We are an integrator fitting out a customer's metal shop that welds frames and panels in small batches. We need a cobot welding cell: an octagonal fixture table that lifts, tilts and turns, with a six-axis arm beside it.

1. Volume: 40 cells a year.
2. The table is at least 900 mm across. Top and sides take the customer's fixtures: 28 mm holes on a 100 mm grid, for ball-locking bolts with a grip of 27 to 29 mm.
3. It carries 250 kg of work, with its centre of mass up to 150 mm above the face and 100 mm off the middle.
4. The level table can be loaded at 650 mm or lower and raised to at least 1,250 mm. It tilts until upright, facing the operator, and turns without end.
5. Turning play at the rim is under 1 mm in all.
6. The arm carries 10 kg and reaches at least 1.25 m. Its flange follows ISO 9409-1-50-4-M6.
7. Moving the cell must not lose the arm's position relative to the table.
8. MIG welding at 200 A, with the return current taken from the table in every position.
9. Nothing stands on the floor beneath or in front of the lowered table. Floor contact stays within 1.35 x 1.05 m. The concrete may be drilled.
10. Mass without work is at most 850 kg.
11. Supply is 400 V three-phase, 16 A, through a five-pole IEC 60309 inlet. Switchgear is protected to IP54.
12. A two-channel stop, with a socket for the site's light curtain. Table and arm hold their places when any supply fails.
13. A failed arm joint can be exchanged on site as a unit.

The maker is a machine builder with fabrication, machining and assembly of its own, and the usual suppliers for castings, forgings, mouldings, printed parts, gears, heat treatment, coatings, fluid power and electronics.

**Design reasoning**

## What the table asks of its three axes

The table comes to about 240 kg: top 87, walls 68, ribs 24, adapter 20, ring gear 15, and fixtures with the copper ring about 26. Head and tilt shaft add about 75 kg. With 250 kg of work, 565 kg hangs at the end of the lift arms.

- **Tilt:** upright, the table's own moment is about 0.72 kN m. The work adds 250 x 9.81 x (0.364 + 0.15) = 1.26 kN m. The axis needs about 2.0 kN m.
- **Turn:** 250 x 9.81 x 0.10 = 245 N m.
- **Lift:** nothing may stand under the table, so it hangs from arms that pivot behind it.

## Choices that fix the layout

| Question | Chosen | Alternative and why it loses |
|---|---|---|
| Lift | Two 1,120 mm arms, one hydraulic cylinder | A scissor lift stands beneath the table |
| Tilt | Helical hydraulic actuator between the arm tips | A cylinder on a crank over 140 degrees keeps cos 70 = 0.34 of its lever at the ends. At 56 kN that asks for a 104 mm crank plus eye, and the axis comes down to 113 mm above the floor |
| Table plate | 15 mm top, 15.88 mm walls | 25 mm throughout adds about 97 kg, or 7 kN at the cylinder, and overloads it |
| Arm's place | Beam beside the cabinet, on the same frame | On the cabinet roof it stands 1.48 m from the lowered table's axis, beyond its reach. A separate pedestal loses its position when moved |
| Wrist joints | Their own small size | The large size adds 2.8 kg of bought parts at each of J5 and J6, about 68 N m more at J2 |

## Lifting from almost flat

The pivots are 220 mm high. With the arms level the table's face is at 220 + 364 = 584 mm. At the end of the cylinder's stroke, just under 50 degrees, the level face is at about 1,440 mm. The lowest position, -5.5 degrees, brings the face to about 475 mm but leaves it leaning forward.

That lowest position loads the cylinder most, as its line passes only 152 mm from the pivots. The hanging mass gives 565 x 9.81 x 1.115 = 6.2 kN m and the arms 0.5. The table can lean about 30 degrees before its rim meets the floor, which adds 1.2. So the cylinder must push 7.9 / 0.152 = 52 kN, and about 2 kN more for friction in pivots and eyes. A 63 mm bore gives 56 kN at 180 bar and 62 kN at the 200 bar relief. The margin is only about 4%, and the friction of the cylinder's own seals isn't in it. Its maker has to state that before release; if less than 54 kN is left, the cylinder needs a larger bore.

The cylinder's head pin sits 170 mm from the tilt axis, so the arms see only about 3 kN m of bending. Two box sections 114 mm high keep that to about 20 MPa, even at the cable window. Each arm swings on a spherical plain bearing, so the welded cheeks need no boring in line. Shims take up the side gaps.

The overhang pulls about 3 kN on each of two rear floor anchors, rated at 20 kN. With these undone, even the empty cell tips: 315 kg hang 0.85 m in front of its front feet. So a transport frame that reaches under the table must be bolted on before the anchors are undone.

## Turning without end, with current

A slewing ring with 90 teeth of module 4 meets an 18-tooth pinion on a 300:1 servo gearmotor. The axis is rated at 500 N m. Play at the table's corners, in all:

- mesh: 0.16 x 541 / 180 = 0.48 mm
- gearmotor, 3 arcmin through 5:1: 0.09 mm
- key, 0.04 mm at 14 mm radius: 0.31 mm

That makes 0.88 mm. A key only 0.02 mm looser would exceed the limit, and so would run-out of the ring gear: 0.1 mm adds 2 x 0.1 x tan 20 x 541 / 180 = 0.22 mm. So the pinion's keyway must be made to P9, which leaves an h9 key at most 0.021 mm, and the run-out held to 0.1 mm. With the key tight in the gearmotor's shaft, that would give 0.96 mm, and the play is measured on each table.

Welding current should bypass the ring's balls. Three 20 mm brushes run on a copper ring under the table: 200 A / 9.4 cm2 = 21 A/cm2.

## One bolt for top and sides

With a 12.7 mm stop, the bolt's balls need a 45 degree chamfer about 27.5 mm below its collar. The chamfer therefore begins 14 mm below the outer face in both top and walls. The thicker walls simply get a deeper chamfer.

## Six joints, three sizes

Every joint is a hollow cartridge: crossed-roller bearing, strain-wave gear, torque sensor, frameless motor, brake, two encoders and driver board. It unscrews from its casting as a unit.

Stretched level, J2 holds 10 x 9.81 x 1.41 = 138 N m of payload and about 131 N m of arm. That uses up its rated 270 N m with the payload's centre at the flange, and the arm's weight is an estimate; further out the payload must be lighter. At 1.25 m, the reach asked, it needs about 239.

A closed motor sustains roughly 16 kPa at its air gap. Torque is 2 pi r2 l times that, then times the gear's ratio with its rigid ring as output (161 or 101) and an efficiency of 0.78.

| Joints | Rotor radius x length | Sustained | Asked at 10 kg, worst pose | Rated / peak |
|---|---|---|---|---|
| J1, J2 | 28 x 28 mm | 277 N m | about 269 (J2) | 270 / 480 |
| J3 | 21 x 22 mm | 122 N m | just over 100 | 140 / 229 |
| J4 | 14.5 x 18 mm | 30 N m | about 26 | 36 / 70 |
| J5, J6 | 14.5 x 12 mm | 20 N m | up to 19 (J5) | 36 / 70 |

The torch weighs under 1 kg, but 10 kg is asked. Rotors of 18 mm in J3 and 12 mm in J4 would sustain only 100 and 20 N m, too little at the worst pose, so these two are 4 and 6 mm longer. That adds 0.10 and 0.08 kg, or 1.4 N m at J2, which the sum above includes. J4's motor cup, rotor shaft and guard tube are longer to match; all else in it is the small size's. With the payload's centre at the flange, J5 holds 10 x 9.81 x 0.16 = 16 N m and 2 to 3 of the wrist's own weight, close enough to 20 that its heat run decides; if it gets too hot, it needs J4's longer motor, and the wrist room for it. J6 holds almost nothing.

## Materials and processes at 40 a year

| Pieces | Material | Process and what it asks |
|---|---|---|
| Base frame, beam, stands | S355, S235 box section | Sawn, drilled, welded |
| Lift arms, cheeks, lugs | S355 | Laser-cut plate, turned bosses; the cylinder's pin holes are finished after welding |
| Table top | S355 | Laser-cut from 19 mm plate; faced to 15 and bored after welding and stress relief |
| Table walls, ribs | S355 | Bar sawn to mitres and bored; ribs laser-cut and cross-slotted |
| Cabinet | S235 sheet | Laser-cut, with one bend in the hood |
| Pins, rotor shafts | 42CrMo4 | Turned, hardened where they run, ground |
| Arm links | A356 | Sand-cast on one core, machined at joints and caps |
| Arm base, tool flange | 6061-T6 | Turned from bar |
| Hubs, gear housings, sensor discs | 7075-T6 | Turned, drilled |
| Link caps, bands | PA12 | Nylon powder printing, no tooling |

Bought: hydraulics, slewing ring, gearmotor, gear sets, motors, bearings, brakes, switchgear, pendant and torch.

## Leads, oil and switchgear

The tilt hoses and the head's leads follow the right lift arm. One hybrid cable runs through outrigger, post and beam to the arm, then power and signal leads pass from board to board through the hollow joints. A bulkhead and a floor with glands separate the switchgear from oil and spatter. The power pack slides out through its own rear hatch.

## Assembly and service

1. Weld and level the frame, then clamp it to the anchors.
2. Pin the lift arms from between them, then fit cylinder, actuator and head.
3. Lower the finished table and tighten its bolts through the holes in its top.
4. Fit cabinet, power pack, switchgear and beam.
5. Build each drive apart under the press, then slide it over its output side. No pressing force then passes through the front bearing.
6. Join the arm from the foot outward: from below at the base, through the cap openings, at the forearm with six cone screws from outside, and at the tool flange from its face.

The same screws open the arm for a joint exchange; for J1 the arm first comes off the beam. Brushes are changed from below with the table in place. Only holding valves would keep it up and level over the fitter, so each cell comes with four stands of the rail's box section, 1,000 mm high, with foot plates 250 mm square and screw heads, and rated 500 kg each. The work is taken off, and the level table is lowered until its four oblique walls rest on them, with about 350 kg in all. Two stands before the tilt axis and two behind it block both lift and tilt. Then the mains plug is pulled.

## Check against the brief

| Need | Verdict |
|---|---|
| 40 a year | Met: the only casting tools are patterns and core boxes for five arm links |
| Table, holes, bolts | Met: 1,000 mm across (900 at least); with a stop, 27.7 mm to clamp on top and 28.6 at the sides (27 to 29); one seat depth serves all holes |
| 250 kg | Tilt and turn met by calculation: 2.0 of 2.2 kN m rated (2.8 at 200 bar), and 245 of 500 N m. Lift not shown yet: 54 of 56 kN, before seal friction; load test due |
| Heights, tilt, turn | Met: 584 mm (650 at most) and 1,440 mm (1,250 at least); upright once lifted; endless |
| Rim play | To be tested: 0.88 mm at the corners as drawn (under 1 asked), but the key's fit and the ring's run-out decide; both need the closer tolerances above |
| Arm reach and flange | Met: 1,418 mm (1,250 at least); ISO pattern |
| Arm payload | Met by calculation for J2 at 1.25 m, 239 of 270 N m rated, and sustained for J3, just over 100 of 122, and J4, 26 of 30 N m. Open for J2 stretched, 269 of 270, and J5, up to 19 of 20 N m; heat run due |
| Position after moving | Missed: without a transport frame the cell can't be moved safely. Arm and table share one frame; their position is to be tested after a move |
| 200 A | Met by rating: three 80 A brushes; heating to be tested |
| Floor contact | Met: 1,200 x 891 mm (1,350 x 1,050 at most); the foremost feet end about 250 mm behind the lowered table's rim |
| Mass | Met on estimate: 750 kg (850 at most) |
| Supply | Met: five-pole 16 A inlet; pump, power supplies and servo drive are rated 4.3 kW together, against 11 kVA |
| IP54 | To be tested |
| Stop and holding | Two channels, light-curtain socket, brakes and holding valves fitted; to be tested |
| Joint exchange | Met by construction; time to be tested |

One risk remains between arm and table. The arm can reach the table, and it has no hard stops. Only the controller's zones keep them apart. These run on two channels that cut all drives and valves. A single position sensor could fail unnoticed, so lift, tilt and turn have a two-channel one each. The turn's sits at its motor. At the table's peak of 900 N m the pinion's key takes 180 N m, or 180 / 0.0125 / (8 x 32) = 56 MPa of shear, so it won't part the table from its sensor. The zones are still to be tested.

## A cell that can still tip when moved

The model below still lacks the transport frame, which holds up its release for people's safety. The four stands for the brush change aren't drawn either. The frame has to carry 315 x 9.81 x 0.85 = 2.6 kN m past the front feet, and only 40 mm are free under the rails. Its section, its bolting to the base frame and the places where a truck lifts it have to be worked out.

design.py (build123d, millimetres) builds the pieces and their assembly, and ends with product, the parts list, where each made piece names the folder of its shop programs. Its other words: bodies: what moves as one, the first standing still; joins: how the copies of a body hold; joints: a tree, each at 0 in the pose drawn; stops: copies that meet at the end of a range; loops: pins that close a linkage; couples: gears, screws, belts and cables; cables: drawn only; order: each copy with the way it comes from, and how far; show: about six seconds of the product at work; stands: false if it is held, hung or bolted down; mounted: what a wall, door or bench holds; carries: the load of its use; yearly: how many are made in a year; spec: the ratings, loads, sizes and flows of such a product; turn: leaves its place by turning; drives: what moves each axis; tools: tool points with their payload. Part 1 of 5:

FILE: design.py
"""Cobot welding cell: a lifting, tilting and turning octagonal fixture table, and a six-axis arm on a beam."""
import math
from bisect import bisect
from collections import defaultdict
from functools import cache
from typing import NamedTuple

from build123d import *


# Stock thicknesses
T1, T2, T3, T5, T6, T8, T10, T13, T16, T19 = 0.91, 1.9, 3.04, 4.76, 6.35, 7.94, 9.53, 12.7, 15.88, 19.05

# Housing
house_w, house_d, house_low, house_top = 600, 797, 40, 1040
knee_z, crest_y, crest_r, hood_k = 310, 540, 5, 0.43
slot_x, slot_w, slot_l, slot_r = 190, 122, 280, 22
button_ys, button_zs, button_hole = (508, 608, 708), (686, 586), 22.3
stop_at = (683, 941)
hatch_w, door_lap, door_bolt_out, gasket_t, gasket_gap = 480, 26, 14, 3, 2
HATCHES = {"Door": (670, 530), "Pack cover": (228, 236)}  # z and height of each in the back
vent_hole, vent_frame, VENTS = 124, (148, 16), {"Filter fan": (60, -180, 58), "Outlet filter": (-60, 180, 10)}  # x and y of each on the door, and its depth behind it
SOCKETS = {"Inlet": (-150, 1000, 44), "Guard": (-60, 1000, 26), "Signal": (30, 1000, 26), "Pendant": (-230, 1000, 26), "Data": (100, 1000, 26)}  # x, z and hole of each in the back
mains_shroud, mains_key, mains_pins = (48.8, 56.1, 37), (6, 61.3), (26.5, 5, 7, 36)  # IEC 60309-2, 16 A, 3P+N+E: bore, outside, depth; width, height over all; circle, pin, earth pin, length
SWITCHES = {"Mode switch": (170, 1000), "Release button": (240, 1000)}  # x and z of each in the back
return_socket = (560, 338, 26)  # y, z and hole in the beam's side
pendant, cradle_at, cradle_h, cradle_r, cradle_play = (190, 270, 55), (130, -95), 90, 2, 2  # the cradle's floor on the door
bulkhead_y, bulkhead_low, cabinet_z = 455, 315, 375  # they wall the switchgear off from the arc and the oil, to IP54
nut_hole, earth_boss, plate_boss = 7, (10, 10), (14, 12)  # for press-in nuts M5; diameter and height of each
tab_x, tab_ys, tab_size, tab_washer = 276, (157, 637), (36, 40), (6.6, 22, 2)  # DIN 440
weld_room = 3  # a side between housing and base frame, and round the tabs' screws, for what welding leaves
house_in = house_w / 2 - T3
slope = math.degrees(math.atan2(house_top - knee_z, crest_y))
slope_l = math.hypot(house_top - knee_z, crest_y)

# Base frame
rail, rail_r, base_w = 63.5, 8, math.floor(2 * (house_in - weld_room))
rail_z, deck_z = house_low + rail / 2, house_low + rail
front_y, mid_y, rear_y = rail / 2, 450, math.floor(house_d - T3 - weld_room - rail / 2)
side_x, side_y, side_l = (base_w - rail) / 2, (front_y + rear_y) / 2, rear_y - front_y - rail
foot_x, foot_d, foot_h = 255, 110, 20
anchor_x, anchor_y, anchor_plate, anchor_h = 170, 860, (90, 735, 890), 70  # clear of the housing for a hammer drill; the plate's width, front and back
washer_t, nut_h = 3, 14.8  # ISO 7089 and ISO 4032, M16
outrigger_ys, outrigger_l = (150, 695), 573
outrigger_x = base_w / 2 + outrigger_l / 2
outrigger_foot_x, duct_x, duct_d, grommet_d = 835, 258, 38, 22
shelf_y, shelf_size, pack_bolts = 585, (510, 190), (205, 72)
panel_size, panel_z, panel_bolt_at, din_zs, din_l = (470, 500), 675, (215, 230), (850, 690, 510), 440
trunk_d, return_d = 10, 13  # 2 x 4 mm2 with seven signal cores; H01N2-D 35 mm2
# Glands: d, x and z of each lead through the bulkhead; d, x and y of each through the cabinet's floor
GLANDS = {"ram position": (4, 70, 400), "tilt angle": (5, 110, 400), "earth": (4, 145, 400), "turn motor": (8, 185, 400), "welding return": (return_d, 217, 338)}
FLOOR_GLANDS = {"frame earth": (4, -262, 686), "pump earth": (4, -120, 700), "pump": (8, -80, 700), "valves": (6, 35, 760), "trunk": (trunk_d, duct_x, outrigger_ys[1])}

# Beam
beam, beam_r, beam_x, beam_z, beam_front, beam_l = 203.2, 19, 767, 300, -338, 1230
beam_y = beam_front + beam_l / 2
post_plate, post_bolts = (140, 160), (48, 58)
post_l = beam_z - beam / 2 - T19 - T13 - deck_z
robot_y, saddle_l, pad_d, pad_h = -241, 194, 200, 24
robot_z = beam_z + beam / 2 + T6 + pad_h
riser_x, riser_y = 30, -6  # where the arm's cable leaves the beam

# Lift
pivot_y, pivot_z, arm_l, arm_h, arm_out, arm_in = 300, 220, 1120, 114.3, 240, 138.4
lift_now, lift_top = -5.5, 50
arm_gap = arm_out - arm_in - 2 * T8
pivot_pin, cheek_play, ball_d, ball_widths, ball_sphere = 40, 0.2, 62, (28, 22), 53  # each arm swings on a spherical plain bearing, ISO 12240-1 GE 40, so its pin may lie askew
sleeve_out, sleeve_play, pivot_keeper = 2.5, 0.3, 29
cheek_gap = sleeve_out + sleeve_play + T3  # room for what welding leaves; two shims take it up at the outer cheeks
pivot_spigot, tip_spigot, tip_floor, tip_circle, tip_dowel, nipple_lean = 80, 95, 16, (29, 8), (16, 40), 20
cross_w, cross_h, cross_z, cross_ys = 101.6, 63.5, 19, (-441, -870)
line_in, line_out = (-150, 70, 76), (-990, 110, 88)  # where hoses and leads enter and leave the right arm: y, length, width
arm_lines = {"tilt angle": (5, 163, 36), "earth": (4, 170, 26), "tilt up": (10, 180, 14), "tilt down": (10, 192, -6), "turn motor": (8, 204, -36), "welding return": (return_d, 217, -22)}  # d, x and z in that arm
ram_foot, ram_head, ram_pin, eye_w = (-45, 72), (-950, -50), 25, 40
ram_bore, ram_d, ram_rod, ram_stroke = 63, 73, 36, 300
eye_d = 30  # the bush in each eye bears 55 MPa with the rated load, and 62 at relief
lug_gap = eye_w / 2 + 0.5

tilt_now, tilt_top = 1, 140
swivel_r, swivel_foot, swivel_bolts = 75, 85, (60, 55)
head_top = swivel_foot + T19
gear_m, ring_teeth, pinion_teeth, backlash = 4, 90, 18, 0.16
ring_bore, ring_race, ring_bolt_r, gear_z, gear_w = 100, 140, 120, 112, 38
pinion_y = -gear_m * (ring_teeth + pinion_teeth) / 2
pinion_bore, key_w, key_h, key_l, gearmotor_bolts = 25, 8, 7, 32, (56, 28)
brush_r, brush_step, brush_hole, brush_d, slip_radii, slip_bolt_r = 88, 20, 24, 20, (55, 102), 65  # three faces share 200 A at 21 A/cm2
head_earth, adapter_z, adapter_hole = (80, -114), 165, 44

# Table
flats, turn_now = 1000, -2.4
top_t, wall_t, adapter_t = 15, T16, 16  # top and adapter are faced to this from 19 mm plate, once the table is welded and stress-relieved
table_h = top_t + 184.15  # stock bar for the 200 mm walls
grid, grid_hole, grid_play, score_w, score_d = 100, 28, 0.16, 0.6, 0.3
seat_depth = 14  # from the outer face to the chamfer that the quick bolts' balls bear on, alike in top and walls
top_seat, wall_seat = top_t - seat_depth, wall_t - seat_depth
side = flats * math.tan(math.pi / 8)
rib_at, rib_h, rib_l, adapter = 175, table_h - top_t - adapter_t, flats - 2 * wall_t, 400
ring_bolts = [(a * x, b * y) for x, y in ((150, 50), (50, 150)) for a in (1, -1) for b in (1, -1)]  # under holes of the top

# Fixtures and workpiece
stop_w, stop_t, stop_long, stop_short, stop_hole = 50, T13, 225, 150, 28.2
disc_d, disc_throw = 100, 27
quick_grip, quick_shank = (27, 29), 42  # the short bolt of system 28, for a 15 mm table and one stop
quick_collar, quick_knob = 13, (16, 36)  # heights over the stop
quick_balls, quick_ball_d, quick_ball_z = 3, 10, -31  # from its collar
quick_thread, quick_nose, quick_play = (22, 1.5, -9), (9, 4), 0.1  # d, pitch and end of its screw's thread; radii of the screw's cone
post_w, post_t, post_h, collar_d, collar_h = 28.575, 7.938, 400, 38, 8
post_flute = (12.7, 0.6)  # along both flanks: width, depth
clamp_reach, clamp_z, clamp_h, pad_r, grip_z, grip_l = 140, 68, 28, 15, 128, 128
short_grip_l = 76
work_w, work_front, work_back, work_bars, work_tube = 450, -500, 253, (100, -355), 19.05
lace_pitch, lace_r, lace_band, lace_web, lace_field, lace_at = 142, 107.5, 25, 5, (364, 378), (5, 18)

# Arm
shoulder_h, upper_l, fore_l, arm_offset, wrist_offset, flange_l = 245, 710, 540, 228, 150, 160
angles = (-151.4, 41.7, 105.4, 80, -12.3, -43)
travels = (360, 360, 540, 380, 360, 450)
seam, web, cast_web = 1, 12, 14  # the gap at each joint; the end walls of the plain links under their screws, and as cast
HARD_WASHERS = {5: (5.3, 15, 2), 6: (6.4, 17, 3)}  # DIN 7349: bore, outside, thickness; they bring a screw's preload down to 95 MPa on the casting
foot_r, neck_r, base_h, foot_bolt_r, base_room = 95, 81, 76, 87, 68
j1_face, j2_face, j4_face, j5_face, j6_face = base_h + seam - shoulder_h, 131, 143, 64, 147
band_t, band_play, bands = 2.5, 0.1, {"J1": (78.8, 34), "J4": (52, 54), "J6": (47.2, 52)}  # radius of its seat, length
coupler_r, coupler_bore, coupler_l, cone_z, cone_draw, cone_l = 40, 29, 24, 15, 0.4, 14  # its cone screws stand that far behind their seats, and draw it onto its shoulder
box_size, box_x, box_z = (30, 116, 56), -84, 34
cap_wall, cap_seat, cap_boss = 2.5, 6, 11
tool_r, tool_pcd, tool_pilot, mount_d, mount_h = 49.5, 50, 31.5, 63, 8  # ISO 9409-1-50-4-M6
tool_turn, tool_pin, dowel_l = 22.5, 6, 10
neck_d, neck_wall, neck_legs, neck_bend, neck_bend_r, neck_in = 16, 2, (88, 66), 25, 50, 11
nozzle_d, nozzle_l, nozzle_on, tip_in = 20, 52, 14, 12
inlet_z, inlet_lean, inlet_turn, inlet_l = 75, 70, -55, 36  # the hose socket behind the neck, whose axis passes the flange 50 off
lock_turns, lock_flat, band_screw_z = (tool_turn - 45, tool_turn - 135), 7, 14  # the neck's set screws; the screws of the elbow's band

X, Y, Z, O = Vector(1, 0, 0), Vector(0, 1, 0), Vector(0, 0, 1), Vector(0, 0, 0)
UP = (Align.CENTER, Align.CENTER, Align.MIN)
PITCH = {3: 0.5, 4: 0.7, 5: 0.8, 6: 1, 8: 1.25, 10: 1.5, 12: 1.75, 16: 2, 24: 1.5}
CLEAR = {3: 3.4, 4: 4.5, 5: 5.5, 6: 6.6, 8: 9, 10: 11, 12: 13.5, 16: 17.5}
HEAD = {3: (5.5, 2.5), 4: (7, 3), 5: (8.5, 4), 6: (10, 5), 8: (13, 6), 12: (18, 10), 16: (24, 14)}  # ISO 4762: head, key
ring_grip, hub_grip, lip_grip = 0.004, 0.02, 0.2  # on the radius: an outer ring that turns, a steel hub on its shaft, a seal's lip
shim_t, pilot_play, register = 0.2, 0.01, (1.2, 2)  # on the radius of each pilot of a gear set, H6/h5 and bored to a gauge; the gear housing's lip round its bearing
cup_wall, boss_out, boss_rim, hub_nose = 0.8, 2, 1.5, 5  # a flexspline's boss stands that far out of its floor, in a rim of the sensor disc; the hub's pilot
spring_t, spring_free, spring_fitted, spring_bite = 0.4, 2.6, 1.5, 0.3  # the wave spring at the rotor's front bearing, and how far it is drawn into its ring
output_seal, notch_r, gauge_notch = (2, 4), 3.2, (4.8, 5)  # section and width; corners of the motor lead's notch; width and depth of the gauge lead's
# Encoders: each ring has a master track of 32 pole pairs and a nonius track of 31, so its field dies out within 2 mm. Radii of the ring, and of its head between the tracks
output_code, motor_code = (14.2, 11.24), (15.2, 21.5, 18.37)  # poles of 1.28 and 2 mm
post_rise, head_h, head_gap = 8, 0.9, 0.4
output_ring_t, motor_ring_t, tube_lip, carrier_seat = 2.2, 4.7, 0.7, 5  # the guard tube ends on a lip of its hub, and under one of its ring; the carrier's length on the rotor shaft
BEARINGS = {"6805": (12.5, 14.4, 18.5, 7), "6804": (10, 11.9, 16, 7), "6803": (8.5, 9.95, 13, 5), "6802": (7.5, 8.95, 12, 5), "6801": (6, 7.45, 10.5, 5)}  # radii of bore, inner ring and outside; width


class Drive:
    """The sizes of a joint cartridge. Its z runs from the casting's face into the casting; sizes across are radii.
    A bolt circle is radius, count, thread and length; by friction each holds about three times the torque of weight and payload.
    boss: the flexspline's, with its bore and thickness. gauge_web: outer radius and thickness of the sensor's web. tube: diameter and wall of the guard tube's stock."""

    def __init__(self, **sizes):
        self.__dict__.update(sizes)
        self.shaft, self.inner_ring, self.outer_ring, self.ball_w = BEARINGS[self.bearing]
        self.journal, self.wave_seat, self.waist = self.shaft + 0.004, self.shaft + 0.25, self.seal[0]  # k5
        guide_bore, _, self.guide_ring, self.guide_w = BEARINGS[self.guide]
        self.guard, self.guard_bore, self.carrier = guide_bore - 0.005, self.tube[0] / 2 - self.tube[1], self.guide_ring + 2  # g5
        self.disc = self.body - self.lip
        self.gear_z = self.cross_w + self.flange
        self.mesh_z = self.gear_z - self.collar[1]
        self.floor_z = self.mesh_z - 0.3
        self.front_z = self.floor_z - self.ball_w
        self.wave_z = self.gear_z + self.spline_w + 2
        self.disc_z = self.gear_z + self.cup_l
        self.motor_z = self.disc_z + self.disc_t
        self.stator_z = self.motor_z + self.stator_gap
        self.seal_z = self.stator_z + 2 - self.seal[2]
        self.wall_z = self.stator_z + self.stator_l + 2
        self.brake_z = self.wall_z + self.ball_w + 2
        self.code_z = self.brake_z + self.brake_l
        self.board_z = self.code_z + post_rise
        self.track_z = self.board_z - head_h - head_gap
        self.guide_z = self.track_z - output_ring_t - 0.5 - self.guide_w
        self.end_z = self.guide_z - 0.5


# What the large and medium joints share behind the motor, and radius and angle of each socket on the driver board; the gauges' and the brake's lie underneath
LARGE_SOCKETS = {"shaft": (38, 183), "next": (38, 218), "shaft signal": (23, 178), "next signal": (25, 216), "motor": (39, 60), "gauge": (33, 285), "brake": (33, 325)}
SMALL_SOCKETS = {"shaft": (27, 270), "next": (27, 326), "shaft signal": (28, 208), "next signal": (28, 298), "motor": (27, 60), "gauge": (26, 204), "brake": (26, 152)}
REAR = dict(flat=1, brake=38, brake_l=13, posts=33, lead=31, lead_d=5.5, lead_angle=152, notch=(22, 22), gauge_angle=281, board=47, board_flat=None, board_hole=7.5, sockets=LARGE_SOCKETS)
LARGE = Drive(name="Large", size=32, ratio=160, watts=800, rated=270, peak=480, ring=73, race=58, roller=4, moment=1400, body=59, lip=1.7, cross_w=16, flange=5, spigot=28, pilot=20,
              mount=(67, 8, 5, 25), link=(40, 8, 6, 30), dowel=4, spline=55, spline_w=14, collar=(45, 3), spline_bolts=(50, 12, 5, 30), cup=41, cup_l=30, boss=(26, 16, 4.5), flex_bolts=(21, 8, 5, 12),
              disc_t=7, gauge_web=(35.5, 1.3), rim=(52.5, 16, 4, 16), stator=45, air=28.5, stator_gap=6, stator_l=34, grams=(1250, 450, 115, 300, 820, 380, 380),
              bearing="6805", waves=4, seal=(14, 17.5, 4), bore=9, guide="6803", tube=(17.462, 0.9), **REAR)
MEDIUM = Drive(name="Medium", size=25, ratio=160, watts=600, rated=140, peak=229, ring=62, race=45, roller=4, moment=800, body=50, lip=1.7, cross_w=14, flange=5, spigot=23, pilot=16,
               mount=(56, 6, 5, 25), link=(30, 8, 5, 25), dowel=4, spline=42.5, spline_w=10, collar=(33.5, 3), spline_bolts=(37.5, 12, 4, 25), cup=31.5, cup_l=27, boss=(20, 12, 4), flex_bolts=(16, 8, 4, 10),
               disc_t=6, gauge_web=(28.5, 1.1), rim=(43.5, 8, 4, 16), stator=35, air=21.5, stator_gap=5, stator_l=28, grams=(880, 190, 70, 145, 420, 165, 380),
               bearing="6804", waves=4, seal=(11, 14, 4), bore=8, guide="6802", tube=(15.875, 1.1), **REAR)
SMALLS = dict(name="Small", size=17, ratio=100, watts=160, rated=36, peak=70, ring=44.5, race=33, roller=3, moment=250, body=35.2, lip=1.3, cross_w=12, flange=4, spigot=16, pilot=12,
              mount=(40, 6, 4, 20), link=(21.5, 4, 5, 25), dowel=3, spline=30, spline_w=7, collar=(24, 2), spline_bolts=(27, 12, 3, 16), cup=21.5, cup_l=22, boss=(14, 8.5, 3), flex_bolts=(11.25, 8, 3, 8),
              disc_t=5, gauge_web=(20.5, 0.6), rim=(30, 8, 3, 14), stator=25, air=15, stator_gap=4, stator_l=18, grams=(430, 70, 30, 48, 140, 45, 160),
              bearing="6802", waves=3, seal=(8, 11, 3), bore=6.3, guide="6801", tube=(12.7, 0.9), flat=0.5, brake=27.5, brake_l=11, posts=24.5, lead=24.5, lead_d=3, lead_angle=180, notch=(13, 16),
              gauge_angle=195, board=34, board_flat=(31.5, 120), board_hole=6.5, sockets=SMALL_SOCKETS)
long_by = 6  # J4 holds the payload at the wrist's whole offset, so its motor is that much longer, with motor cup, rotor shaft and guard tube to match; all else in it is the small size's
SMALL, LONG = Drive(**SMALLS), Drive(**{**SMALLS, "stator_l": SMALLS["stator_l"] + long_by})


class Cap(NamedTuple):
    """A cap is what lies beyond a plane at a link's corner: the angle of its normal from +y, its distance, and its screws in that plane."""
    corner: Vector
    angle: float
    out: float
    screws: tuple

    @property
    def plane(self):
        normal = Y.rotate(Axis.X, self.angle)
        return Plane(self.corner + normal * self.out, X, normal)


class Link(NamedTuple):
    """A cast link. rows: radius along its centre line. corners: place along it, point, way in, way out, inside and outside blend."""
    rows: tuple
    corners: tuple
    wall: float
    caps: tuple


LINKS = {
    "Shoulder": Link(((-168, 80), (0, 80), (131, 81)), ((0, O, Z, Y, 18, 57),), 5,
                     (Cap(O, 134, 2, ((62, -48), (62, 50))),)),
    "Upper arm": Link(((-96, 81), (0, 78), (130, 60), (350, 52), (580, 58), (710, 68), (806, 68)),
                      ((0, Y * arm_offset, Y, Z, 16, 73), (upper_l, Y * arm_offset + Z * upper_l, Z, -Y, 16, 66)), 5,
                      (Cap(Y * arm_offset, -21, 27, ((41, -61), (55, 32))), Cap(Y * arm_offset + Z * upper_l, 19, 20, ((50, -21), (37, 71))))),
    "Elbow": Link(((-131, 68), (-60, 69), (30, 62), (89, 54), (142, 53.5)), ((0, O, -Y, Z, 16, 63),), 5,
                  (Cap(O, 196, 28, ((42, -28), (29, 53))),)),
    "Forearm": Link(((-397, 52), (-310, 48), (-200, 45), (-80, 48), (0, 51), (64, 52)), ((0, Z * fore_l, Z, Y, 12, 56),), 4.5,
                    (Cap(Z * fore_l, 158, 8, ((29, -60), (37, 16))),)),
    "Wrist": Link(((-85, 52), (0, 55), (95, 49.2), (147, 48.7)), ((0, Y * wrist_offset, Y, Z, 14, 58),), 4.5,
                  (Cap(Y * wrist_offset, -52, -3, ((41, -24), (42, 30))),)),
}


class Hole(NamedTuple):
    """A hole from a point along a way. tap: it is threaded to d. seat: a counterbore (d, depth). sink: a countersink. fit: it is reamed or bored."""
    at: Vector
    along: Vector
    d: float
    depth: float
    tap: bool = False
    blind: bool = False
    seat: tuple = (0, 0)
    sink: float = 0
    fit: bool = False


def holes(points, z, along, d, depth, **kind):
    return [Hole(Vector(x, y, z), along, d, depth, **kind) for x, y in points]


def circle(r, count, start=0):
    return [(r * math.cos(a), r * math.sin(a)) for a in (math.radians(start + k * 360 / count) for k in range(count))]


def four(x, y, x0=0, y0=0):
    return [(x0 + a * x, y0 + b * y) for a in (1, -1) for b in (1, -1)]


def at(point, z_dir=Z, x_dir=None):
    return Location(Plane(origin=Vector(point), x_dir=x_dir, z_dir=Vector(z_dir)))


def moved(place, some):
    return [h._replace(at=spot(place, h.at), along=heading(place, h.along)) for h in some]


def spot(place, point):
    return (place * Pos(Vector(point))).position


def heading(place, way):
    return spot(place, way) - place.position


def drill(some):
    """Cuts holes in the part being built. A blind thread is drilled two pitches deeper."""
    tools = []
    for h in some:
        r, under = h.d / 2, []
        if h.tap and h.blind:
            core, floor = r - PITCH[h.d] / 2, h.depth + 2 * PITCH[h.d]
            under = [(core, h.depth), (core, floor), (0, floor)]
        mouth = [(h.seat[0] / 2, 0), (h.seat[0] / 2, h.seat[1]), (r, h.seat[1])] if h.seat[0] else [(h.sink / 2 + 1, -1), (r, h.sink / 2 - r)] if h.sink else [(r, 0)]
        shape = half_section([(0, mouth[0][1]), *mouth, (r, h.depth), *(under or [(0, h.depth)])])
        tools.append(Solid.revolve(shape, 360, Axis.Z).moved(at(h.at, h.along)))
    add(tools, mode=Mode.SUBTRACT)


def broken(profile):
    """The corners of a profile; a third number chamfers that corner."""
    points = []
    for before, (r, z, *edge), after in zip(profile[-1:] + profile[:-1], profile, profile[1:] + profile[:1]):
        for other in (before, after) if edge else ():
            far = math.dist(other[:2], (r, z))
            points.append((r + (other[0] - r) * edge[0] / far, z + (other[1] - z) * edge[0] / far))
        points += [] if edge else [(r, z)]
    return points


def half_section(profile):
    return Face(Wire.make_polygon([(r, 0, z) for r, z in broken(profile)]))


def turned(profile, place):
    return Solid.revolve(half_section(profile), 360, Axis.Z).moved(place)


def hoop(inner, outer, low, high):
    return [(inner, low), (outer, low), (outer, high), (inner, high)]


def outline(points):
    """A flat face through corners; a third number rounds that corner."""
    face = Face(Wire.make_polygon([p[:2] for p in points]))
    for x, y, r in (p for p in points if len(p) == 3):
        face = face.fillet_2d(r, [face.vertices().sort_by_distance((x, y, 0))[0]])
    return face if face.normal_at().Z > 0 else -face


def box_section(w, h, wall, r):
    with BuildSketch(Plane.YZ) as section:
        RectangleRounded(w, h, r)
        RectangleRounded(w - 2 * wall, h - 2 * wall, r - wall, mode=Mode.SUBTRACT)
    return section.sketch


def gear_outline(teeth, thin):
    """Involute teeth at 20 degrees, the first on +x."""
    r = gear_m * teeth / 2
    base, root, tip = r * math.cos(math.radians(20)), r - 1.25 * gear_m, r + gear_m
    roll = lambda radius: math.tan(a := math.acos(min(base / radius, 1))) - a
    half = lambda radius: (math.pi * gear_m / 2 - thin) / (2 * r) + roll(r) - roll(radius)
    low, edges, root_blend = max(base, root), [], ((0, 0.38), (0.12, 0.16), (0.4, 0.03))
    radii = (low, (2 * low + tip) / 3 if base > root else r, tip)
    for k in range(teeth):
        point = lambda radius, way, k=k: Vector(radius, 0).rotate(Axis.Z, math.degrees(2 * math.pi * k / teeth + way * half(radius)))
        for way in (-1, 1):
            edges.append(Edge.make_three_point_arc(*(point(radius, way) for radius in radii)))
            if base > root:
                blend = [point(root + up * gear_m, way * (1 + out * gear_m / root / half(root))) for up, out in root_blend]
                edges += [Edge.make_three_point_arc(*blend), Edge.make_line(blend[-1], point(low, way))]
        foot = 1 + (base > root) * root_blend[0][1] * gear_m / root / half(root)
        edges += [Edge.make_three_point_arc(point(tip, -1), point(tip, 0), point(tip, 1)), Edge.make_line(point(root, foot), point(root, -foot, k + 1))]
    face = Face(Wire(edges))
    return face if face.normal_at().Z > 0 else -face


# ---------------------------------------------------------------- base frame and beam

RAIL = (rail, rail, T6, rail_r)
CROSS = (cross_w, cross_h, T5, rail_r)
WORK = (work_tube, work_tube, 1.5, 1.8)


def foot_holes(x):
    return [Hole(Vector(x, 0, -rail / 2), Z, 25, T6), Hole(Vector(x, 0, rail / 2), -Z, 17, T6)]


def tab_holes(way):
    return holes([(y - side_y, -way * (tab_x - side_x)) for y in tab_ys], rail / 2, -Z, 6, T6, tap=True)


# Lengths of box section, along x: section, length, holes
TUBES = {
    "End rail": (RAIL, base_w, foot_holes(foot_x) + foot_holes(-foot_x)),
    "Left rail": (RAIL, side_l, tab_holes(-1)),
    "Right rail": (RAIL, side_l, tab_holes(1) + [Hole(Vector(outrigger_ys[1] - side_y, side_x - duct_x, rail / 2), -Z, grommet_d, T6),
                                                 Hole(Vector(outrigger_ys[1] - side_y, -rail / 2, 0), Y, duct_d, T6)]),
    "Middle rail": (RAIL, base_w - 2 * rail, []),
    "Outrigger": (RAIL, outrigger_l, foot_holes(outrigger_foot_x - outrigger_x) + holes([(beam_x - outrigger_x, 0)], rail / 2, -Z, duct_d, T6)),
    "Post": (RAIL, post_l, []),
    "Beam": ((beam, beam, T6, beam_r), beam_l, [Hole(Vector(outrigger_ys[1] - beam_y, 0, -beam / 2), Z, duct_d, T6),
                                                Hole(Vector(robot_y + riser_y - beam_y, -riser_x, beam / 2), -Z, grommet_d, T6)]),
    "Cross tube": (CROSS, 2 * arm_in, [Hole(Vector(90, 0, -cross_h / 2), Z, 6, T5)]),
}


@cache
def make_tube(name):
    section, length, some = TUBES[name]
    with BuildPart() as part:
        extrude(box_section(*section), length / 2, both=True)
        if some:
            drill(some)
    return part.part


foot_bush_profile = [(8, -8), (19, -8, 1), (19, 0), (12.4, 0), (12.4, 16, 1), (8, 16)]
foot_bush_holes = holes([(0, 0)], 16, -Z, 16, 24, tap=True)


@cache
def make_foot_bush():
    with BuildPart() as part:
        revolve(half_section(foot_bush_profile), Axis.Z)
    return part.part


@cache
def make_levelling_foot():
    with BuildPart() as part:
        revolve(half_section([(0, 0), (foot_d / 2, 0, 1), (foot_d / 2, 8), (foot_d / 2 - 8, 12), (18, foot_h), (8, foot_h), (8, deck_z + 18, 1), (0, deck_z + 18)]), Axis.Z)
    return part.part


@cache
def make_anchor_plate():
    """Takes the overhanging table's pull, 2.7 kN each with the rated load, straight into a floor anchor. The anchor is its origin."""
    width, front, back = anchor_plate
    with BuildPart() as part:
        with BuildSketch():
            with Locations((0, (front + back) / 2 - anchor_y)):
                RectangleRounded(width, back - front, 12)
            Circle(10, mode=Mode.SUBTRACT)
        extrude(amount=T19)
    return part.part


@cache
def make_floor_anchor():
    with BuildPart() as part:  # only what stands above the floor
        revolve(half_section([(0, 0), (8, 0), (8, anchor_h, 1), (0, anchor_h)]), Axis.Z)
    return part.part


outer_cheek_holes = holes([(0, 0)], T19, -Z, pivot_pin + cheek_play, T19, fit=True)  # the pin passes cheeks that stand up to 1.5 out of line
inner_cheek_holes = outer_cheek_holes + holes([(0, pivot_keeper)], T19, -Z, 8, T19, tap=True)


@cache
def make_outer_cheek():
    with BuildPart() as part:
        extrude(outline([(-105, deck_z - pivot_z), (120, deck_z - pivot_z), (62, 62, 40), (-62, 62, 40)]), T19)
        drill(outer_cheek_holes)
    return part.part


@cache
def make_inner_cheek():
    low = deck_z - pivot_z
    with BuildPart() as part:
        extrude(outline([(14 - pivot_y, low), (mid_y + 18 - pivot_y, low), (mid_y + 18 - pivot_y, low + 30, 10), (40, 60, 50), (-50, 60, 50), (14 - pivot_y, low + 30, 10)]), T19)
        drill(inner_cheek_holes)
    return part.part


lug_holes = holes([(0, 0)], T19, -Z, ram_pin, T19, fit=True) + holes([(-20, 0)], T19, -Z, 6, T19, tap=True)


@cache
def make_base_lug():
    """Forks over the front rail, so that the ram pushes into its top and bottom walls."""
    face, jaw = -ram_foot[0], rail / 2 + 0.2
    half = [(face, jaw), (face + 48, jaw), (face + 48, jaw + 8), (face - 5, jaw + 14, 20), (-32, 28, 28)]
    with BuildPart() as part:
        extrude(outline([(y, way * z + rail_z - ram_foot[1], *r) for way in (1, -1) for y, z, *r in half[::way]]), T19)
        drill(lug_holes)
    return part.part


shelf_holes = holes(four(*pack_bolts), T10, -Z, 8, T10, tap=True)


@cache
def make_shelf():
    with BuildPart() as part:
        with BuildSketch():
            RectangleRounded(*shelf_size, 6)
        extrude(amount=T10)
        drill(shelf_holes)
    return part.part


post_plate_holes = holes(four(*post_bolts), 0, Z, CLEAR[12], T13)
beam_plate_holes = holes(four(*post_bolts), 0, Z, 12, T19, tap=True)


@cache
def make_post_plate():
    with BuildPart() as part:
        with BuildSketch():
            RectangleRounded(*post_plate, 10)
            Circle(duct_d / 2, mode=Mode.SUBTRACT)
        extrude(amount=T13)
        drill(post_plate_holes)
    return part.part


@cache
def make_beam_plate():
    with BuildPart() as part:
        with BuildSketch():
            RectangleRounded(*post_plate, 10)
            Circle(duct_d / 2, mode=Mode.SUBTRACT)
        extrude(amount=T19)
        drill(beam_plate_holes)
    return part.part


@cache
def make_beam_cap():
    with BuildPart() as part:
        with BuildSketch():
            RectangleRounded(beam, beam, beam_r)
        extrude(amount=T5)
    return part.part


@cache
def make_saddle():
    with BuildPart() as part:
        with BuildSketch():
            RectangleRounded(beam, saddle_l, 4)
            Circle(50, mode=Mode.SUBTRACT)
        extrude(amount=T6)
    return part.part


robot_pad_profile = [(50, 0, 0.5), (pad_d / 2, 0, 4), (pad_d / 2, pad_h, 1), (base_room - 0.05, pad_h), (base_room - 0.05, pad_h + 3, 1), (50, pad_h + 3, 1)]
robot_pad_holes = holes(circle(foot_bolt_r, 4, 45), pad_h, -Z, 8, 17, tap=True, blind=True)


@cache
def make_robot_pad():
    with BuildPart() as part:
        revolve(half_section(robot_pad_profile), Axis.Z)
        drill(robot_pad_holes)
    return part.part


# ---------------------------------------------------------------- housing and electrics

side_outline = [(0, house_low), (house_d, house_low), (house_d, house_top), (crest_y, house_top, crest_r + T3), (0, knee_z)]


@cache
def make_button_side():
    with BuildPart() as part:
        with BuildSketch():
            add(outline(side_outline))
            with Locations(stop_at, *((y, z) for y in button_ys for z in button_zs)):
                Circle(button_hole / 2, mode=Mode.SUBTRACT)
        extrude(amount=T3)
    return part.part


@cache
def make_beam_side():
    with BuildPart() as part:
        with BuildSketch():
            add(outline(side_outline))
            with Locations(*((y, house_low) for y in outrigger_ys)):
                RectangleRounded(rail + 2 * (weld_room + 1), 2 * (rail + weld_room + 1), 4, mode=Mode.SUBTRACT)  # over the outriggers
            with Locations(return_socket[:2]):
                Circle(return_socket[2] / 2, mode=Mode.SUBTRACT)
        extrude(amount=T3)
    return part.part


crest_set = (crest_r + T3) * math.tan(math.radians(slope / 2))
hood_front, hood_roof = slope_l - crest_set, house_d - crest_y - crest_set


def hood_blank(length):
    """The slope seen from outside, from its lower edge up, with the two slots for the lift arms."""
    a, b = slot_x - slot_w / 2, slot_x + slot_w / 2
    right = [(a, 0, slot_r), (a, slot_l, slot_r), (b, slot_l, slot_r), (b, 0, slot_r), (house_in, 0), (house_in, length)]
    return outline(right + [(-x, *rest) for x, *rest in right[::-1]])


@cache
def make_hood():
    """The slope's outside lies on z = 0; the roof folds down from it."""
    hinge = Axis((0, hood_front, -T3 - crest_r), -X)
    with BuildPart() as part:
        extrude(hood_blank(hood_front), -T3)
        edge = part.faces().sort_by(Axis.Y)[-1]
        revolve(edge, hinge, slope)
        extrude(edge.rotate(hinge, slope), hood_roof, Y.rotate(Axis.X, -slope))
    return part.part


def hatch_bolts(name):
    x, z = hatch_w / 2 + door_bolt_out, HATCHES[name][1] / 2
    return four(x, z - 25) + ([(x, 0), (-x, 0)] + four(90, z + door_bolt_out) if name == "Door" else [])


def hatch_holes(name):
    return holes(hatch_bolts(name), T2, -Z, CLEAR[5], T2)


def hatch_size(name, lap=0):
    return hatch_w + 2 * lap, HATCHES[name][1] + 2 * lap


back_holes = holes([(x, z + HATCHES[name][0]) for name in HATCHES for x, z in hatch_bolts(name)], T3, -Z, nut_hole, T3)


@cache
def make_back_panel():
    with BuildPart() as part:
        with BuildSketch():
            with Locations((0, house_low)):
                Rectangle(2 * house_in, house_top - T3 - house_low, align=(Align.CENTER, Align.MIN))
            for name, (z, _) in HATCHES.items():
                with Locations((0, z)):
                    RectangleRounded(*hatch_size(name), 20, mode=Mode.SUBTRACT)
            for x, z, d in (*SOCKETS.values(), *((x, z, button_hole) for x, z in SWITCHES.values())):
                with Locations((-x, z)):
                    Circle(d / 2, mode=Mode.SUBTRACT)
        extrude(amount=T3)
        drill(back_holes)
    return part.part


@cache
def make_door():
    with BuildPart() as part:
        with BuildSketch():
            RectangleRounded(*hatch_size("Door", door_lap), 12)
            with Locations(*(vent[:2] for vent in VENTS.values())):
                RectangleRounded(vent_hole, vent_hole, 2, mode=Mode.SUBTRACT)
        extrude(amount=T2)
        drill(hatch_holes("Door"))
    return part.part


@cache
def make_vent(name):
    """A louvred frame that snaps into the door."""
    (width, proud), depth = vent_frame, VENTS[name][2]
    with BuildPart() as part:  # its mat and impeller aren't drawn
        with BuildSketch():
            RectangleRounded(width, width, 6)
        extrude(amount=proud)
        with BuildSketch():
            RectangleRounded(vent_hole - 0.2, vent_hole - 0.2, 3)
        extrude(amount=-depth)
        for way in (1, -1):  # hooks behind the sheet
            hook = outline([(way * (vent_hole / 2 - 1), -T2), (way * (vent_hole / 2 + 0.8), -T2), (way * (vent_hole / 2 - 1), -T2 - 7)])
            extrude(Plane.XZ * hook, 15, both=True)
        with GridLocations(0, 12, 1, 9):
            Box(100, 6, 2 * (depth + proud), mode=Mode.SUBTRACT)
    return part.part


@cache
def make_door_gasket():
    """Drawn at its free thickness; the door squeezes it by a third."""
    with BuildPart() as part:
        with BuildSketch():
            RectangleRounded(*hatch_size("Door", door_lap - 1), 11)
            RectangleRounded(*hatch_size("Door", 1), 21, mode=Mode.SUBTRACT)
            with Locations(*hatch_bolts("Door")):
                Circle(4, mode=Mode.SUBTRACT)
        extrude(amount=-gasket_t)
    return part.part


@cache
def make_pack_cover():
    """Airs the pump's motor. The oil filler, valves and hose ports lie right behind it, and the whole pack slides out through its hatch."""
    with BuildPart() as part:
        with BuildSketch():
            RectangleRounded(*hatch_size("Pack cover", door_lap), 12)
            with GridLocations(150, 16, 3, 12):
                SlotOverall(130, 6, mode=Mode.SUBTRACT)
        extrude(amount=T2)
        drill(hatch_holes("Pack cover"))
    return part.part


def gland_thread(d):
    return 16 if d <= 10 else 20


def gland_holes(glands):
    return [Hole(Vector(x, y, 0), Z, gland_thread(d) + 0.2, T3) for d, x, y in glands.values()]


bulkhead_top = knee_z + bulkhead_y * math.tan(math.radians(slope)) - T3 / math.cos(math.radians(slope))


@cache
def make_bulkhead():
    """Its glands take the pull of the leads that move with the lift."""
    with BuildPart() as part:
        with Locations((0, bulkhead_low)):
            Box(2 * house_in, bulkhead_top - bulkhead_low, T3, align=(Align.CENTER, Align.MIN, Align.MIN))
        drill(gland_holes(GLANDS))
    return part.part


@cache
def make_cabinet_floor():
    with BuildPart() as part:
        with Locations((0, bulkhead_y + T3)):
            Box(2 * house_in, house_d - bulkhead_y - 2 * T3, T3, align=(Align.CENTER, Align.MIN, Align.MIN))
        drill(gland_holes(FLOOR_GLANDS))
    return part.part


tab_hole = holes([(tab_x - house_in + tab_size[0] / 2, 0)], T6, -Z, CLEAR[6] + 2 * weld_room, T6)


@cache
def make_tab():
    with BuildPart() as part:
        Box(*tab_size, T6, align=UP)
        drill(tab_hole)
    return part.part


panel_bolts = holes(four(*panel_bolt_at), T3, -Z, CLEAR[6], T3)
din_bolts = [(x, 0) for x in (-165, 165)]
panel_nuts = holes([(x, z - panel_z) for x, _ in din_bolts for z in din_zs] + [(120, -225)], T3, -Z, nut_hole, T3)  # the last is the earth point


@cache
def make_electrical_plate():
    with BuildPart() as part:
        with BuildSketch():
            RectangleRounded(*panel_size, 6)
        extrude(amount=T3)
        drill(panel_bolts + panel_nuts)
    return part.part


@cache
def make_cable_gland(d):
    r = gland_thread(d) / 2
    with BuildPart() as part:  # EN 62444
        revolve(half_section([(d / 2, -10), (r, -10, 0.5), (r, 0), (r + 2, 0), (r + 2, 22, 3), (d / 2, 22)]), Axis.Z)
    return part.part


nut_shank, nut_body = 2.9, 3
earth_boss_hole = holes([(0, 0)], earth_boss[1], -Z, 5, 8, tap=True)
plate_boss_hole = holes([(0, 0)], plate_boss[1], -Z, 6, 10, tap=True)


@cache
def make_press_nut():
    """z = 0 is the sheet's back."""
    with BuildPart() as part:
        revolve(half_section([(2.5, -nut_body), (4.75, -nut_body, 0.3), (4.75, 0), (nut_hole / 2 + 0.03, 0), (nut_hole / 2 + 0.03, nut_shank, 0.3), (2.5, nut_shank)]), Axis.Z)
    return part.part


@cache
def make_earth_boss():
    with BuildPart() as part:
        Cylinder(earth_boss[0] / 2, earth_boss[1], align=UP)
        drill(earth_boss_hole)
    return part.part


@cache
def make_plate_boss():
    with BuildPart() as part:
        Cylinder(plate_boss[0] / 2, plate_boss[1], align=UP)
        drill(plate_boss_hole)
    return part.part


@cache
def make_earth_lug():
    with BuildPart() as part:  # DIN 46234
        with BuildSketch():
            Circle(5)
            Rectangle(5, 18, align=(Align.CENTER, Align.MAX))
            Circle(2.65, mode=Mode.SUBTRACT)
        extrude(amount=0.8)
        with Locations((0, -14)):
            Box(5, 8, 5, align=UP)
    return part.part


@cache
def make_lock_washer():
    with BuildPart() as part:  # DIN 6798 A, drawn pressed flat
        revolve(half_section(hoop(2.65, 5, 0, 0.6)), Axis.Z)
    return part.part


@cache
def make_grommet():
    r, wall, bore = grommet_d / 2, T6, trunk_d / 2 + 0.2
    with BuildPart() as part:
        revolve(half_section([(bore, 2), (r + 3, 2, 1), (r + 3, 0), (r, 0), (r, -wall), (r + 0.8, -wall), (r - 1, -wall - 2.5), (bore, -wall - 2.5)]), Axis.Z)
    return part.part


din_holes = holes(din_bolts, 1, -Z, CLEAR[5], 1)


@cache
def make_din_rail():
    half = [(13.5, 0), (13.5, 6.5), (17.5, 6.5), (17.5, 7.5), (12.5, 7.5), (12.5, 1)]  # EN 60715, 35 x 7.5
    with BuildPart() as part:
        with BuildSketch(Plane.YZ):
            add(outline(half + [(-y, z) for y, z in half[::-1]]))
        extrude(amount=din_l / 2, both=True)
        drill(din_holes)
    return part.part


# Switchgear: what is bought, width, height, depth, grams, rail, x
GEAR = {
    "Main breaker": ("circuit breaker 3-pole 400 V C16 A", 54, 85, 70, 360, 0, -180),
    "Contactor": ("safety contactor 3-pole 400 V 18 A, coil 24 V, with mirror contact", 45, 80, 90, 480, 0, -110),
    "Motor starter": ("solid-state motor starter 400 V 6.5 A with overload protection, 24 V control", 45, 90, 85, 330, 0, 30),
    "Safety relay": ("configurable two-channel safety relay unit 24 V 6 A, PL e, with six input pairs, monitored reset and eight outputs", 68, 100, 110, 420, 0, 120),
    "Control supply": ("power supply 400 V to 24 V 10 A 240 W, fused", 60, 125, 115, 1000, 1, -60),
    "Controller": ("motion controller 24 V with two-channel safety CPU, CAN, two Ethernet ports, 16 inputs and 8 outputs", 110, 110, 115, 600, 1, -160),
    "Arm supply": ("power supply 400 V to 48 V 20 A 960 W, 30 A for 4 s, with brake chopper, fused", 110, 125, 115, 1500, 1, 90),
    "Logic supply": ("power supply 400 V to 48 V 2.5 A 120 W, fused", 40, 125, 113, 650, 2, -80),
    "Servo drive": ("servo drive 400 V 750 W with brake output, safe torque off and safe position over CAN", 60, 160, 115, 1400, 2, 20),
    "Bus terminal block": ("terminal block 2-way 10 mm2 57 A with 7 signal ways", 60, 60, 50, 120, 2, -170),
    "Terminal block": ("terminal block 4-way with 8-way earth bar, 6 mm2 41 A", 70, 60, 50, 170, 2, 150),
    "End bracket": ("end bracket for top-hat rail 35", 9.5, 50, 33, 15, None, 0),  # one on each side of the heavy units
}


@cache
def make_switchgear(name):
    """Stands on the rail's face at z = 0, and clips behind its lips."""
    w, h, depth = GEAR[name][1:4]
    half = [(17.5, 0), (17.5, -1), (17, -1), (17, -1.8), (18.2, -4), (h / 2, -4), (h / 2, depth - 14), (h / 2 - 6, depth)]
    with BuildPart() as part:
        with BuildSketch(Plane.YZ):
            add(outline(half + [(-y, z) for y, z in half[::-1]]))
        extrude(amount=w / 2, both=True)
    return part.part


@cache
def make_push_button():
    with BuildPart() as part:  # IEC 60947-5-1, 22 mm
        revolve(half_section([(0, -45), (11, -45), (11, 0), (20, 0), (20, 7, 3), (14, 7), (14, 17, 3), (0, 17)]), Axis.Z)
    return part.part


@cache
def make_release_button():
    with BuildPart() as part:  # IEC 60947-5-1, 22 mm, sunk in a guard
        revolve(half_section([(0, -45), (11, -45), (11, 0), (15, 0), (15, 18, 1), (12.5, 18), (12.5, 10), (0, 10)]), Axis.Z)
    return part.part


@cache
def make_mode_switch():
    with BuildPart() as part:  # IEC 60947-5-1, 22 mm, with its key drawn
        revolve(half_section([(0, -45), (11, -45), (11, 0), (15, 0), (15, 9, 1), (10, 9), (10, 20, 1), (0, 20)]), Axis.Z)
        with Locations((0, 0, 20)):
            Box(2, 9, 20, mode=Mode.SUBTRACT)
    return part.part

@cache
def make_pendant():
    """Stands on y = 0 with its back on z = 0: a touch screen, a stop button, and an enabling switch under the fingers."""
    w, h, thick = pendant
    with BuildPart() as part:
        with BuildSketch():
            RectangleRounded(w, h, 20, align=(Align.CENTER, Align.MIN))
        extrude(amount=thick)
        fillet(part.edges().group_by(Axis.Z)[0] + part.edges().group_by(Axis.Z)[-1], 6)
        with Locations((0, h / 2 - 22, thick)):
            Box(w - 50, h - 85, 3, mode=Mode.SUBTRACT)
        add(turned([(0, 0), (10, 0), (10, 8), (15, 8), (15, 18, 3), (0, 18)], Pos(w / 2 - 35, h - 32, thick)))
        with Locations((-w / 2, h - 90, thick / 2)):
            Box(12, 70, 20)
    return part.part


cradle_half, cradle_depth, cradle_relief = pendant[0] / 2 + cradle_play - cradle_r, pendant[2] + cradle_play, 2
# Each flange of the cradle: the ends of its bend along the front's edge, clockwise
cradle_edges = [((-cradle_half, cradle_r + cradle_relief), (-cradle_half, cradle_h)), ((cradle_half, cradle_h), (cradle_half, cradle_r + cradle_relief)),
                ((cradle_half - cradle_relief, cradle_r), (cradle_relief - cradle_half, cradle_r))]


@cache
def make_cradle():
    """A pocket for the pendant. Its front lies on z = 0 and its floor on y = 0; the flanges' edges are welded to the door."""
    with BuildPart() as part:
        with Locations((0, cradle_r)):
            Box(2 * cradle_half, cradle_h - cradle_r, T2, align=(Align.CENTER, Align.MIN, Align.MIN))
        for a, b in ((Vector(a), Vector(b)) for a, b in cradle_edges):
            edge, hinge = Face(Wire.make_polygon([a, b, b + Z * T2, a + Z * T2])), Axis(a + Z * (T2 + cradle_r), b - a)
            revolve(edge, hinge, 90)
            extrude(edge.rotate(hinge, 90), cradle_depth - cradle_r, Z)
    return part.part


@cache
def make_stop_button():
    with BuildPart() as part:  # IEC 60947-5-5, 22 mm
        revolve(half_section([(0, -55), (11, -55), (11, 2), (16, 2), (16, 18), (24, 18), (24, 34, 5), (0, 36)]), Axis.Z)
        with Locations((0, 0, 18)), PolarLocations(27, 8):
            Cylinder(5, 18, align=UP, mode=Mode.SUBTRACT)  # finger flutes, to twist it free
    return part.part


@cache
def make_stop_disc():
    with BuildPart() as part:
        revolve(half_section([(button_hole / 2, 0), (35, 0), (35, 2, 1), (27, 2), (26, 4), (18, 4), (17, 2), (button_hole / 2, 2)]), Axis.Z)
    return part.part


@cache
def make_ring_nut(d):
    with BuildPart() as part:
        with BuildSketch():
            RegularPolygon(d / 2 + 4, 6, major_radius=False)
            Circle(d / 2, mode=Mode.SUBTRACT)
        extrude(amount=6)
    return part.part


@cache
def make_socket(d, out):
    """A panel socket on a threaded barrel of diameter d."""
    with BuildPart() as part:
        revolve(half_section([(0, -24), (d / 2, -24), (d / 2, 0), (d / 2 + 8, 0), (d / 2 + 8, out, 2), (d / 2 - 3, out), (d / 2 - 3, 4), (0, 4)]), Axis.Z)
    return part.part


@cache
def make_mains_inlet(d):
    """The appliance inlet on a threaded barrel of diameter d. Key and earth pin lie together at the bottom, at 6 h, for 400 V."""
    (bore, outside, depth), (key_w, key_h), (pitch_d, pin_d, earth_d, pin_l), flange_r, flange_t = mains_shroud, mains_key, mains_pins, d / 2 + 12, 4
    with BuildPart() as part:
        revolve(half_section([(0, -24), (d / 2, -24), (d / 2, 0), (flange_r, 0), (flange_r, flange_t), (outside / 2, flange_t),
                              (outside / 2, flange_t + depth, 1), (bore / 2, flange_t + depth, 1), (bore / 2, flange_t), (0, flange_t)]), Axis.Z)
        with BuildSketch(Plane.XY.offset(flange_t)):
            with Locations((0, key_h - outside / 2 - key_w / 2)):
                Circle(key_w / 2)
                Rectangle(key_w, key_w / 2, align=(Align.CENTER, Align.MAX))
            with PolarLocations(pitch_d / 2, 5, 90):
                Circle(pin_d / 2)
            with Locations((0, pitch_d / 2)):
                Circle(earth_d / 2)
        extrude(amount=pin_l)
    return part.part


pack_holes = holes(four(*pack_bolts), 6, -Z, CLEAR[8], 6)
pack_axis, pack_valves, pack_valves_at = 100, (100, 50, 70), (35, 110, 95)
pack_ports = {"ram down": 2, "ram up": 24, "tilt up": 46, "tilt down": 68}  # x of each on top of the valve block
filler_at, filler_way = Vector(150, 0, pack_axis), Y.rotate(Axis.X, 27)
pack_box, pack_box_at = (80, 80, 40), (-90, 0, 185)  # the motor's terminal box
pack_earth = Hole(Vector(FLOOR_GLANDS["pump earth"][1], pack_box[1] / 2, pack_box_at[2]), -Y, 5, 8, tap=True, blind=True)


@cache
def make_power_pack():
    with BuildPart() as part:
        Box(2 * pack_bolts[0] + 30, 2 * pack_bolts[1] + 24, 6, align=UP)
        with Locations((0, 0, 6)):
            Box(330, 70, 30, align=UP)
        with Locations(at((-185, 0, pack_axis), X)):
            Cylinder(78, 200, align=UP)  # motor
        with Locations(at((55, 0, pack_axis), X)):
            Cylinder(82, 135, align=UP)  # tank
        with Locations((35, 0, 30)):
            Box(44, 140, 150, align=UP)  # pump and manifold
        with Locations(pack_valves_at):
            Box(*pack_valves)
            Box(44, 2 * pack_valves[1], pack_valves[2], align=(Align.CENTER, Align.MAX, Align.CENTER))
        with Locations(pack_box_at):
            Box(*pack_box)
        add(turned([(0, 0), (12, 0), (12, 182), (16, 182), (16, 196, 1), (0, 196)], at(filler_at, filler_way)))  # filler neck and breather cap
        drill(pack_holes + [pack_earth])
    return part.part


# ---------------------------------------------------------------- lift

@cache
def make_arm_plate(window=False):
    with BuildPart() as part:
        with BuildSketch():
            with Locations((-arm_l / 2, 0)):
                SlotCenterToCenter(arm_l, arm_h)
            Circle(pivot_spigot / 2 + 0.15, mode=Mode.SUBTRACT)
            with Locations((-arm_l, 0)):
                Circle(tip_spigot / 2 + 0.15, mode=Mode.SUBTRACT)
            if window:
                with Locations((line_out[0], 0)):
                    RectangleRounded(*line_out[1:], 20, mode=Mode.SUBTRACT)
        extrude(amount=T8)
    return part.part


def plug(length, width, r, wall):
    """Adds a rubber plug for a window to the part being built: a flange under z = 0, and a barb behind the wall."""
    for grow, z, height in ((3, -2, 2), (0, 0, wall), (0.8, wall, 1.5)):
        extrude(outline([(x, y, r + grow) for x, y in (four(length / 2 + grow, width / 2 + grow)[k] for k in (0, 1, 3, 2))]).moved(Pos(0, 0, z)), height)


@cache
def make_cable_clamp():
    """Fills the window at the arm's tip, and grips each line."""
    with BuildPart() as part:
        plug(*line_out[1:], 20, T8)
        drill([Hole(Vector(0, z, -2), Z, d, 2 * T8) for d, _, z in arm_lines.values()])
    return part.part


@cache
def make_edge_trim():
    with BuildPart() as part:
        plug(line_in[2], line_in[1], 10, T6)
        with BuildSketch():
            RectangleRounded(line_in[2] - 3, line_in[1] - 3, 8.5)
        extrude(amount=2 * T6, both=True, mode=Mode.SUBTRACT)
    return part.part


flat_l = arm_l - 2 * math.sqrt(arm_h * T6 - T6 * T6) - 0.4


@cache
def make_arm_flat(window=False):
    with BuildPart() as part:
        with BuildSketch():
            Rectangle(arm_gap, flat_l)
            with Locations((0, arm_l / 2 + line_in[0])):
                if window:
                    RectangleRounded(line_in[2], line_in[1], 10, mode=Mode.SUBTRACT)
                else:
                    Circle(4, mode=Mode.SUBTRACT)  # vent
        extrude(amount=T6)
    return part.part


def boss_profile(spigot, inside):
    w = arm_out - arm_in
    return [(spigot / 2, 0, 2), (spigot / 2, T8), (arm_h / 2, T8, 1), (arm_h / 2, w - T8, 1), (spigot / 2, w - T8), (spigot / 2, w, 2), *inside]


ball_z, ball_seat, ball_way = (arm_out - arm_in) / 2, ball_d / 2 - 0.015, ball_d / 2 + 0.25  # the seat lies in the boss's thick middle, away from its welds, with its shoulder inboard
pivot_boss_profile = boss_profile(pivot_spigot, [(ball_way, arm_out - arm_in, 1), (ball_way, ball_z + ball_widths[1] / 2 + 1), (ball_seat, ball_z + ball_widths[1] / 2),
                                                 (ball_seat, ball_z - ball_widths[1] / 2), (ball_d / 2 - 3, ball_z - ball_widths[1] / 2), (ball_d / 2 - 3, 0, 1)])
tip_boss_profile = boss_profile(tip_spigot, [(40, arm_out - arm_in, 1), (40, tip_floor), (12.5, tip_floor), (12.5, 0)])
tip_dowels = circle(*tip_circle)[::4]  # four dowels bear the tilt's peak torque at 120 MPa of shear
tip_bolts = [point for point in circle(*tip_circle) if point not in tip_dowels]
tip_boss_holes = holes(tip_bolts, tip_floor, -Z, CLEAR[12], tip_floor)
tip_dowel_holes = holes(tip_dowels, 0, Z, tip_dowel[0], tip_floor, fit=True)
nipple_at = Vector(arm_h / 2, 0, ball_z)
grease_holes = [Hole(nipple_at, -X, 6, 8, tap=True, blind=True), Hole(nipple_at, -X, 4, (arm_h - ball_d) / 2 + 1)]  # to the groove in the bearing's outer ring
sleeve_l, sleeve_bore, sleeve_r = ball_z - ball_widths[0] / 2 + sleeve_out, pivot_pin / 2 + 0.15, ball_d / 2 - 1
sleeve_profile = [(sleeve_bore, 0, 0.5), (22.5, 0), (22.5, 4), (sleeve_r, 4, 1), (sleeve_r, sleeve_l, 1), (sleeve_bore, sleeve_l, 0.5)]


@cache
def make_pivot_boss():
    with BuildPart() as part:
        revolve(half_section(pivot_boss_profile), Axis.Z)
        drill(grease_holes)
    return part.part


@cache
def make_grease_nipple():
    with BuildPart() as part:  # DIN 71412 A
        revolve(half_section([(0, -5.5), (3, -5.5, 0.5), (3, 0), (2.4, 0), (2.4, 6), (3.25, 8), (2.2, 10), (0, 10)]), Axis.Z)
        with BuildSketch():
            RegularPolygon(3.5, 6, major_radius=False)
        extrude(amount=3)
    return part.part


shim_holes = holes(tip_bolts, T1, -Z, CLEAR[12], T1) + holes(tip_dowels, T1, -Z, tip_dowel[0] + 0.5, T1)


@cache
def make_swivel_shim():
    """Is taken from thinner or thicker sheet, to the gap that welding leaves between the arms."""
    with BuildPart() as part:
        Cylinder(tip_spigot / 2, T1, align=UP)
        drill(shim_holes)
    return part.part


@cache
def make_pivot_shim():
    """Is taken from thinner or thicker sheet, to the gap that welding leaves at its cheek."""
    with BuildPart() as part:
        with BuildSketch():
            Circle(32)
            Circle(pivot_pin / 2 + 0.25, mode=Mode.SUBTRACT)
        extrude(amount=T3)
    return part.part


@cache
def make_tip_boss():
    with BuildPart() as part:
        revolve(half_section(tip_boss_profile), Axis.Z)
        drill(tip_boss_holes + tip_dowel_holes)
    return part.part
